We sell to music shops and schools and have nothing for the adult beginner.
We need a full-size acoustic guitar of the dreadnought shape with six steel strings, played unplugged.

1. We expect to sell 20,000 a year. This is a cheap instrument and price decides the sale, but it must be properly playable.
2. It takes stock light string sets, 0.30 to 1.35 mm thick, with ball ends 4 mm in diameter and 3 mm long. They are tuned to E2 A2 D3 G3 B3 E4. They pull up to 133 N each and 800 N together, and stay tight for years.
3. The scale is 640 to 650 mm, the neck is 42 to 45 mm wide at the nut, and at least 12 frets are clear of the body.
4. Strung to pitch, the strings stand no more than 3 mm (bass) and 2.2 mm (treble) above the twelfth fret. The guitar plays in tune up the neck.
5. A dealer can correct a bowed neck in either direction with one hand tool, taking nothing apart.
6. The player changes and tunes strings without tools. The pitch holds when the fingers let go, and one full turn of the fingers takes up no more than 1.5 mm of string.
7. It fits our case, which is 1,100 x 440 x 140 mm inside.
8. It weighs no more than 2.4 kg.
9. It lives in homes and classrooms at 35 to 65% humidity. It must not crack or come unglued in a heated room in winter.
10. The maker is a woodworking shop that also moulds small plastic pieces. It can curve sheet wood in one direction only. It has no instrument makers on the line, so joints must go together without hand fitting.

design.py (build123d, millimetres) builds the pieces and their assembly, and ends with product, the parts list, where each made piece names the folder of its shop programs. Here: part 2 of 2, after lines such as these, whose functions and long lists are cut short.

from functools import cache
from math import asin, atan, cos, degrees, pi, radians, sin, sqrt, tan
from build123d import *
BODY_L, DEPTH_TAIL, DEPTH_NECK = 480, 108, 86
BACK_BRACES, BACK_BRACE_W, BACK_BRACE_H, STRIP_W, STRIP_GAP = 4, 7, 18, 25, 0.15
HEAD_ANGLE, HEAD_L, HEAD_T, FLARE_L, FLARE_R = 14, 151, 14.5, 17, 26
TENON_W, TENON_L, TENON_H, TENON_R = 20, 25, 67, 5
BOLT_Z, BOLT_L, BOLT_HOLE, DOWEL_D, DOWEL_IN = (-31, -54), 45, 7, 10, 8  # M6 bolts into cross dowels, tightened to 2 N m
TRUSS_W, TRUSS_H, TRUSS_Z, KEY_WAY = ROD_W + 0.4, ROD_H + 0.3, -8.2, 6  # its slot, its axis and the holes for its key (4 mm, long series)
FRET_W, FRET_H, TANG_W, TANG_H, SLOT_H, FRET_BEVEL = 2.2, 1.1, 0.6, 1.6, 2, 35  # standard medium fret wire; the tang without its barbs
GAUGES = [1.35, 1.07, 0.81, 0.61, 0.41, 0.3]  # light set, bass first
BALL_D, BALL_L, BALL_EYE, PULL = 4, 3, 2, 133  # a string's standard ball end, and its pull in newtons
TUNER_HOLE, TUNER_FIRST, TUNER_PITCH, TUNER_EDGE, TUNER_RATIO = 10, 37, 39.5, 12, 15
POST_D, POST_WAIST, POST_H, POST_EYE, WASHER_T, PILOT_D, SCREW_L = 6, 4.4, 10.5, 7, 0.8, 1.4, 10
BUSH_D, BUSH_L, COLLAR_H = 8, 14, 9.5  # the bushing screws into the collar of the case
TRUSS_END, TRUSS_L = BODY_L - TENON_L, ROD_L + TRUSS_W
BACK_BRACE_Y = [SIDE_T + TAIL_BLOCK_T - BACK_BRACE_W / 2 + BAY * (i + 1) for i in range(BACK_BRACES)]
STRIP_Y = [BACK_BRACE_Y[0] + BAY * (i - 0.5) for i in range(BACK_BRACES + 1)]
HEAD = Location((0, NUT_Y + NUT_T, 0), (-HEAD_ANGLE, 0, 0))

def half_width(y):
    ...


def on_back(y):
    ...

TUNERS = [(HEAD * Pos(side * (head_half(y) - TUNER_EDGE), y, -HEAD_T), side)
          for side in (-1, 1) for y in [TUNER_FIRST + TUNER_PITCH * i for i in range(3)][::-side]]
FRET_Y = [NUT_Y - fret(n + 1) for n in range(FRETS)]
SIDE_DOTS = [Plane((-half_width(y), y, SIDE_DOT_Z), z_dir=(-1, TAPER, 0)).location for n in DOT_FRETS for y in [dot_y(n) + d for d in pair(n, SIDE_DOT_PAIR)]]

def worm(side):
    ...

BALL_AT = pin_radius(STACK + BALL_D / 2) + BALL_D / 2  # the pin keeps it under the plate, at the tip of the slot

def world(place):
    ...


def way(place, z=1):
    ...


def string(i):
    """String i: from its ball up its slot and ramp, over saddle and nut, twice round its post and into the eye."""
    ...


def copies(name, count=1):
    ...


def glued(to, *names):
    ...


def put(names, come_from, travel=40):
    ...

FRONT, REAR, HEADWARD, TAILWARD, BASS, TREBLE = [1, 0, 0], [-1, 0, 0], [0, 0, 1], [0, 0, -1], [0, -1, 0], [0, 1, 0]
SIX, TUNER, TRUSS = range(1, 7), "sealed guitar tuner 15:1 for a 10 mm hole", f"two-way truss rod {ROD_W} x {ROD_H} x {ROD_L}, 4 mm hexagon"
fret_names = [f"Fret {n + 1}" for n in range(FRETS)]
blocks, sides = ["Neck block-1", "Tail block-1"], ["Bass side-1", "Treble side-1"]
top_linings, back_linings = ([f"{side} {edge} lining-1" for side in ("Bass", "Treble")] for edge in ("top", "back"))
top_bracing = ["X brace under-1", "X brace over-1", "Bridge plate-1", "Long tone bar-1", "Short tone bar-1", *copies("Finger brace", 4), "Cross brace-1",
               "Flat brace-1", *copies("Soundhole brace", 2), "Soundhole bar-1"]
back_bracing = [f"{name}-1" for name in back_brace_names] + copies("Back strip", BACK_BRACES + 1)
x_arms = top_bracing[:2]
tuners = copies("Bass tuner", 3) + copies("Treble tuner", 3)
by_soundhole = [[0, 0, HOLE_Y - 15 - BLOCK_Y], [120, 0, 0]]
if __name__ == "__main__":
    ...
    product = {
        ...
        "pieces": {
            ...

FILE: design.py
            **{name: {"bought": f"fret wire {FRET_W} x {FRET_H} off the coil, trimmed in the board to {2 * half_width(y):.1f}", "material": "nickel silver", "finish": "nickel"}
               for name, y in zip(fret_names, FRET_Y)},
            **{name: {"bought": TUNER, "material": "zinc", "finish": "chrome",
                      "threads": [{"male": False, "d": BUSH_D, "pitch": 0.75, "from": [0, 0, 0], "to": [0, 0, COLLAR_H]}]} for name in ("Bass tuner", "Treble tuner")},
            "Tuner button": {"bought": TUNER, "material": "zinc", "finish": "chrome"},
            "Tuner post": {"bought": TUNER, "material": "steel C45", "finish": "chrome"},
            "Tuner bushing": {"bought": "tuner bushing M8x0.75", "material": "brass C360", "finish": "chrome",
                              "threads": [{"male": True, "d": BUSH_D, "pitch": 0.75, "from": [0, 0, -1], "to": [0, 0, -BUSH_L]}]},
            "Tuner washer": {"bought": "tuner washer 8 x 14", "material": "steel DC01", "finish": "chrome"},
            "Tuner screw": {"bought": f"WOOD 2x{SCREW_L}", "finish": "chrome"},
            **{name: {"bought": TRUSS, "material": "mild steel S235", "finish": "blackened steel"} for name in ("Truss rod bar", "Truss rod screw")},
            "Neck bolt": {"bought": f"ISO4762 M6x{BOLT_L}"},
            "Neck washer": {"bought": "large washer for wood, 6.6 x 22 x 2", "material": "steel DC01", "finish": "zinc steel"},
            "Wave washer": {"bought": "DIN137 M6"},
            "Cross dowel": {"bought": f"cross dowel M6, {DOWEL_D} x {TENON_W}", "material": "mild steel S235", "finish": "zinc steel",
                            "threads": [{"male": False, "d": 6, "pitch": 1, "from": [0, -DOWEL_D / 2, 0], "to": [0, DOWEL_D / 2, 0]}]},
            "Ball end": {"bought": f"ball end of a guitar string, {BALL_D} x {BALL_L}", "material": "brass C360", "finish": "brass"}},
        "bodies": {"guitar": ["Neck block-1"], "truss screw": ["Truss rod screw-1"],
                   **{f"key {n}": [f"Tuner button-{n}"] for n in SIX}, **{f"post {n}": [f"Tuner post-{n}"] for n in SIX}},
        "joins": [
            *[join for name in blocks for join in glued(name, *sides, "Top-1", "Back-1")], *glued("Tail block-1", "Tail strip-1"),
            *[join for side, *linings in zip(sides, top_linings, back_linings) for join in glued(side, *linings, "Top-1", "Back-1", "Top binding-1", "Back binding-1")],
            *glued("Top-1", *top_linings, *top_bracing, "Top binding-1", "Bridge-1", "Fingerboard-1"), *glued(*x_arms), *glued("X cap-1", *x_arms),
            *glued("Back-1", *back_linings, *back_bracing, "Back binding-1"),
            *[join for name in top_linings for join in glued(name, *x_arms, "Cross brace-1")],  # the braces' ends, in their notches
            *[join for name in back_linings for join in glued(name, *back_bracing[:BACK_BRACES])],
            *glued("Neck-1", "Fingerboard-1", "Nut-1"), *glued("Fingerboard-1", *copies("Side dot", 7), *copies("Face dot", 7)),
            *glued("Neck-1", "Truss rod bar-1"),  # shut in by the fingerboard; only its end blocks are bedded, against rattle
            *glued("Fingerboard-1", *[f"{name}-1" for name in fret_names]),  # their barbed tangs are pressed in, with a little glue
            ["Saddle-1", "Bridge-1", "rests"],  # a close slip fit, which the strings hold down
            *[[name, "Bridge-1", "press"] for name in copies("Bridge pin", 6)]],  # a thumb wedges each taper as deep as it goes, and it pulls out for a new string
        "joints": [
            {"name": "truss", "type": "hinge", "on": "guitar", "moves": "truss screw", "at": world(Pos(0, TRUSS_END, TRUSS_Z)), "axis": HEADWARD,
             "holds_by": ["Truss rod bar-1", "Truss rod screw-1"]},  # it runs in a left and a right thread, and bows the neck over some two turns each way
            *[{"name": f"key {n}", "type": "hinge", "on": "guitar", "moves": f"key {n}", "at": world(place * worm(side)), "axis": way(place * worm(side)),
               "holds_by": [tuners[n - 1], f"Tuner button-{n}"]} for n, (place, side) in zip(SIX, TUNERS)],
            *[{"name": f"post {n}", "type": "hinge", "on": "guitar", "moves": f"post {n}", "at": world(place), "axis": way(place, side)} for n, (place, side) in zip(SIX, TUNERS)]],
        "couples": [{"follows": f"post {n}", "drive": f"key {n}", "ratio": 1 / TUNER_RATIO, "between": [f"Tuner post-{n}", f"Tuner button-{n}"]} for n in SIX],
        "cables": [string(i) for i in range(6)],
        "order": [
            {"put": blocks}, *put(sides[:1], BASS, 200), *put(sides[1:], TREBLE, 200), *put(["Tail strip-1"], TAILWARD), *put(top_linings, FRONT), *put(back_linings, REAR, 60),
            {"group": "top", "steps": [{"put": ["Top-1"]}, *put([*top_bracing, "X cap-1"], REAR)]},
            {"group": "back", "steps": [{"put": ["Back-1"]}, *[step for name, y in zip(back_bracing, BACK_BRACE_Y + STRIP_Y) for step in put([name], way(on_back(y)), 60)]]},
            *put(["@top"], FRONT), *put(["@back"], way(on_back(BODY_L / 2), -1), 60),  # onto the trued rim, whose notches locate them by their braces
            *put(["Top binding-1"], FRONT), *put(["Back binding-1"], REAR),  # once the plates are trimmed and the rebates routed
            {"group": "board", "steps": [
                {"put": ["Fingerboard-1"]}, *put([copies("Face dot", 7)], FRONT), *put([copies("Side dot", 7)], way(SIDE_DOTS[0])),
                *put([[f"{name}-1" for name in fret_names]], FRONT)]},  # pressed into the loose board, then trimmed, bevelled and levelled together
            {"group": "neck", "steps": [
                {"put": ["Neck-1"]}, *put([["Truss rod bar-1", "Truss rod screw-1"], "@board"], FRONT), *put([copies("Cross dowel", 2)], BASS, 60)]}, *put(["@neck"], FRONT, 120),
            *[{"put": copies(name, 2), "path": by_soundhole} for name in ("Neck washer", "Wave washer", "Neck bolt")],
            *put(["Bridge-1", "Saddle-1", "Nut-1"], FRONT),
            *put([[tuners[n - 1], f"Tuner button-{n}", f"Tuner post-{n}"] for n in SIX], way(HEAD, -1), 60),
            *put([copies("Tuner washer", 6), copies("Tuner bushing", 6)], way(HEAD)), *put([copies("Tuner screw", 6)], way(HEAD, -1)),
            {"put": copies("Ball end", 6), "path": [[0, 0, -BALL_AT], [60, 0, 0]]},  # each goes in on its string, whose pull seats it under the plate
            *put([copies("Bridge pin", 6)], FRONT)],
        "show": [{"move": {f"key {n}": -720, f"key {7 - n}": -720}, "seconds": 2} for n in (1, 2, 3)],
        "stands": False,  # the player holds it
        # The strings pull the bridge toward the nut and the posts down the head, and press on the nut where they turn: that bows the neck forward
        "carries": [{"on": ["Bridge-1"], "newtons": 6 * PULL, "way": HEADWARD}, {"on": copies("Tuner post", 6), "newtons": 6 * PULL, "way": way(HEAD * Rot(90, 0, 0))},
                    {"on": ["Nut-1"], "newtons": round(12 * PULL * sin(radians(HEAD_ANGLE / 2))), "way": way(Rot(-HEAD_ANGLE / 2, 0, 0), -1)}],
        "spec": {"size": [122, 396, 990], "grams": 2100,
                 "work": [{"drive": "key 1", "by": "finger", "out": "post 1", "travel": 360 / TUNER_RATIO, "newtons": PULL * (POST_WAIST + GAUGES[0]) / 2}]}}
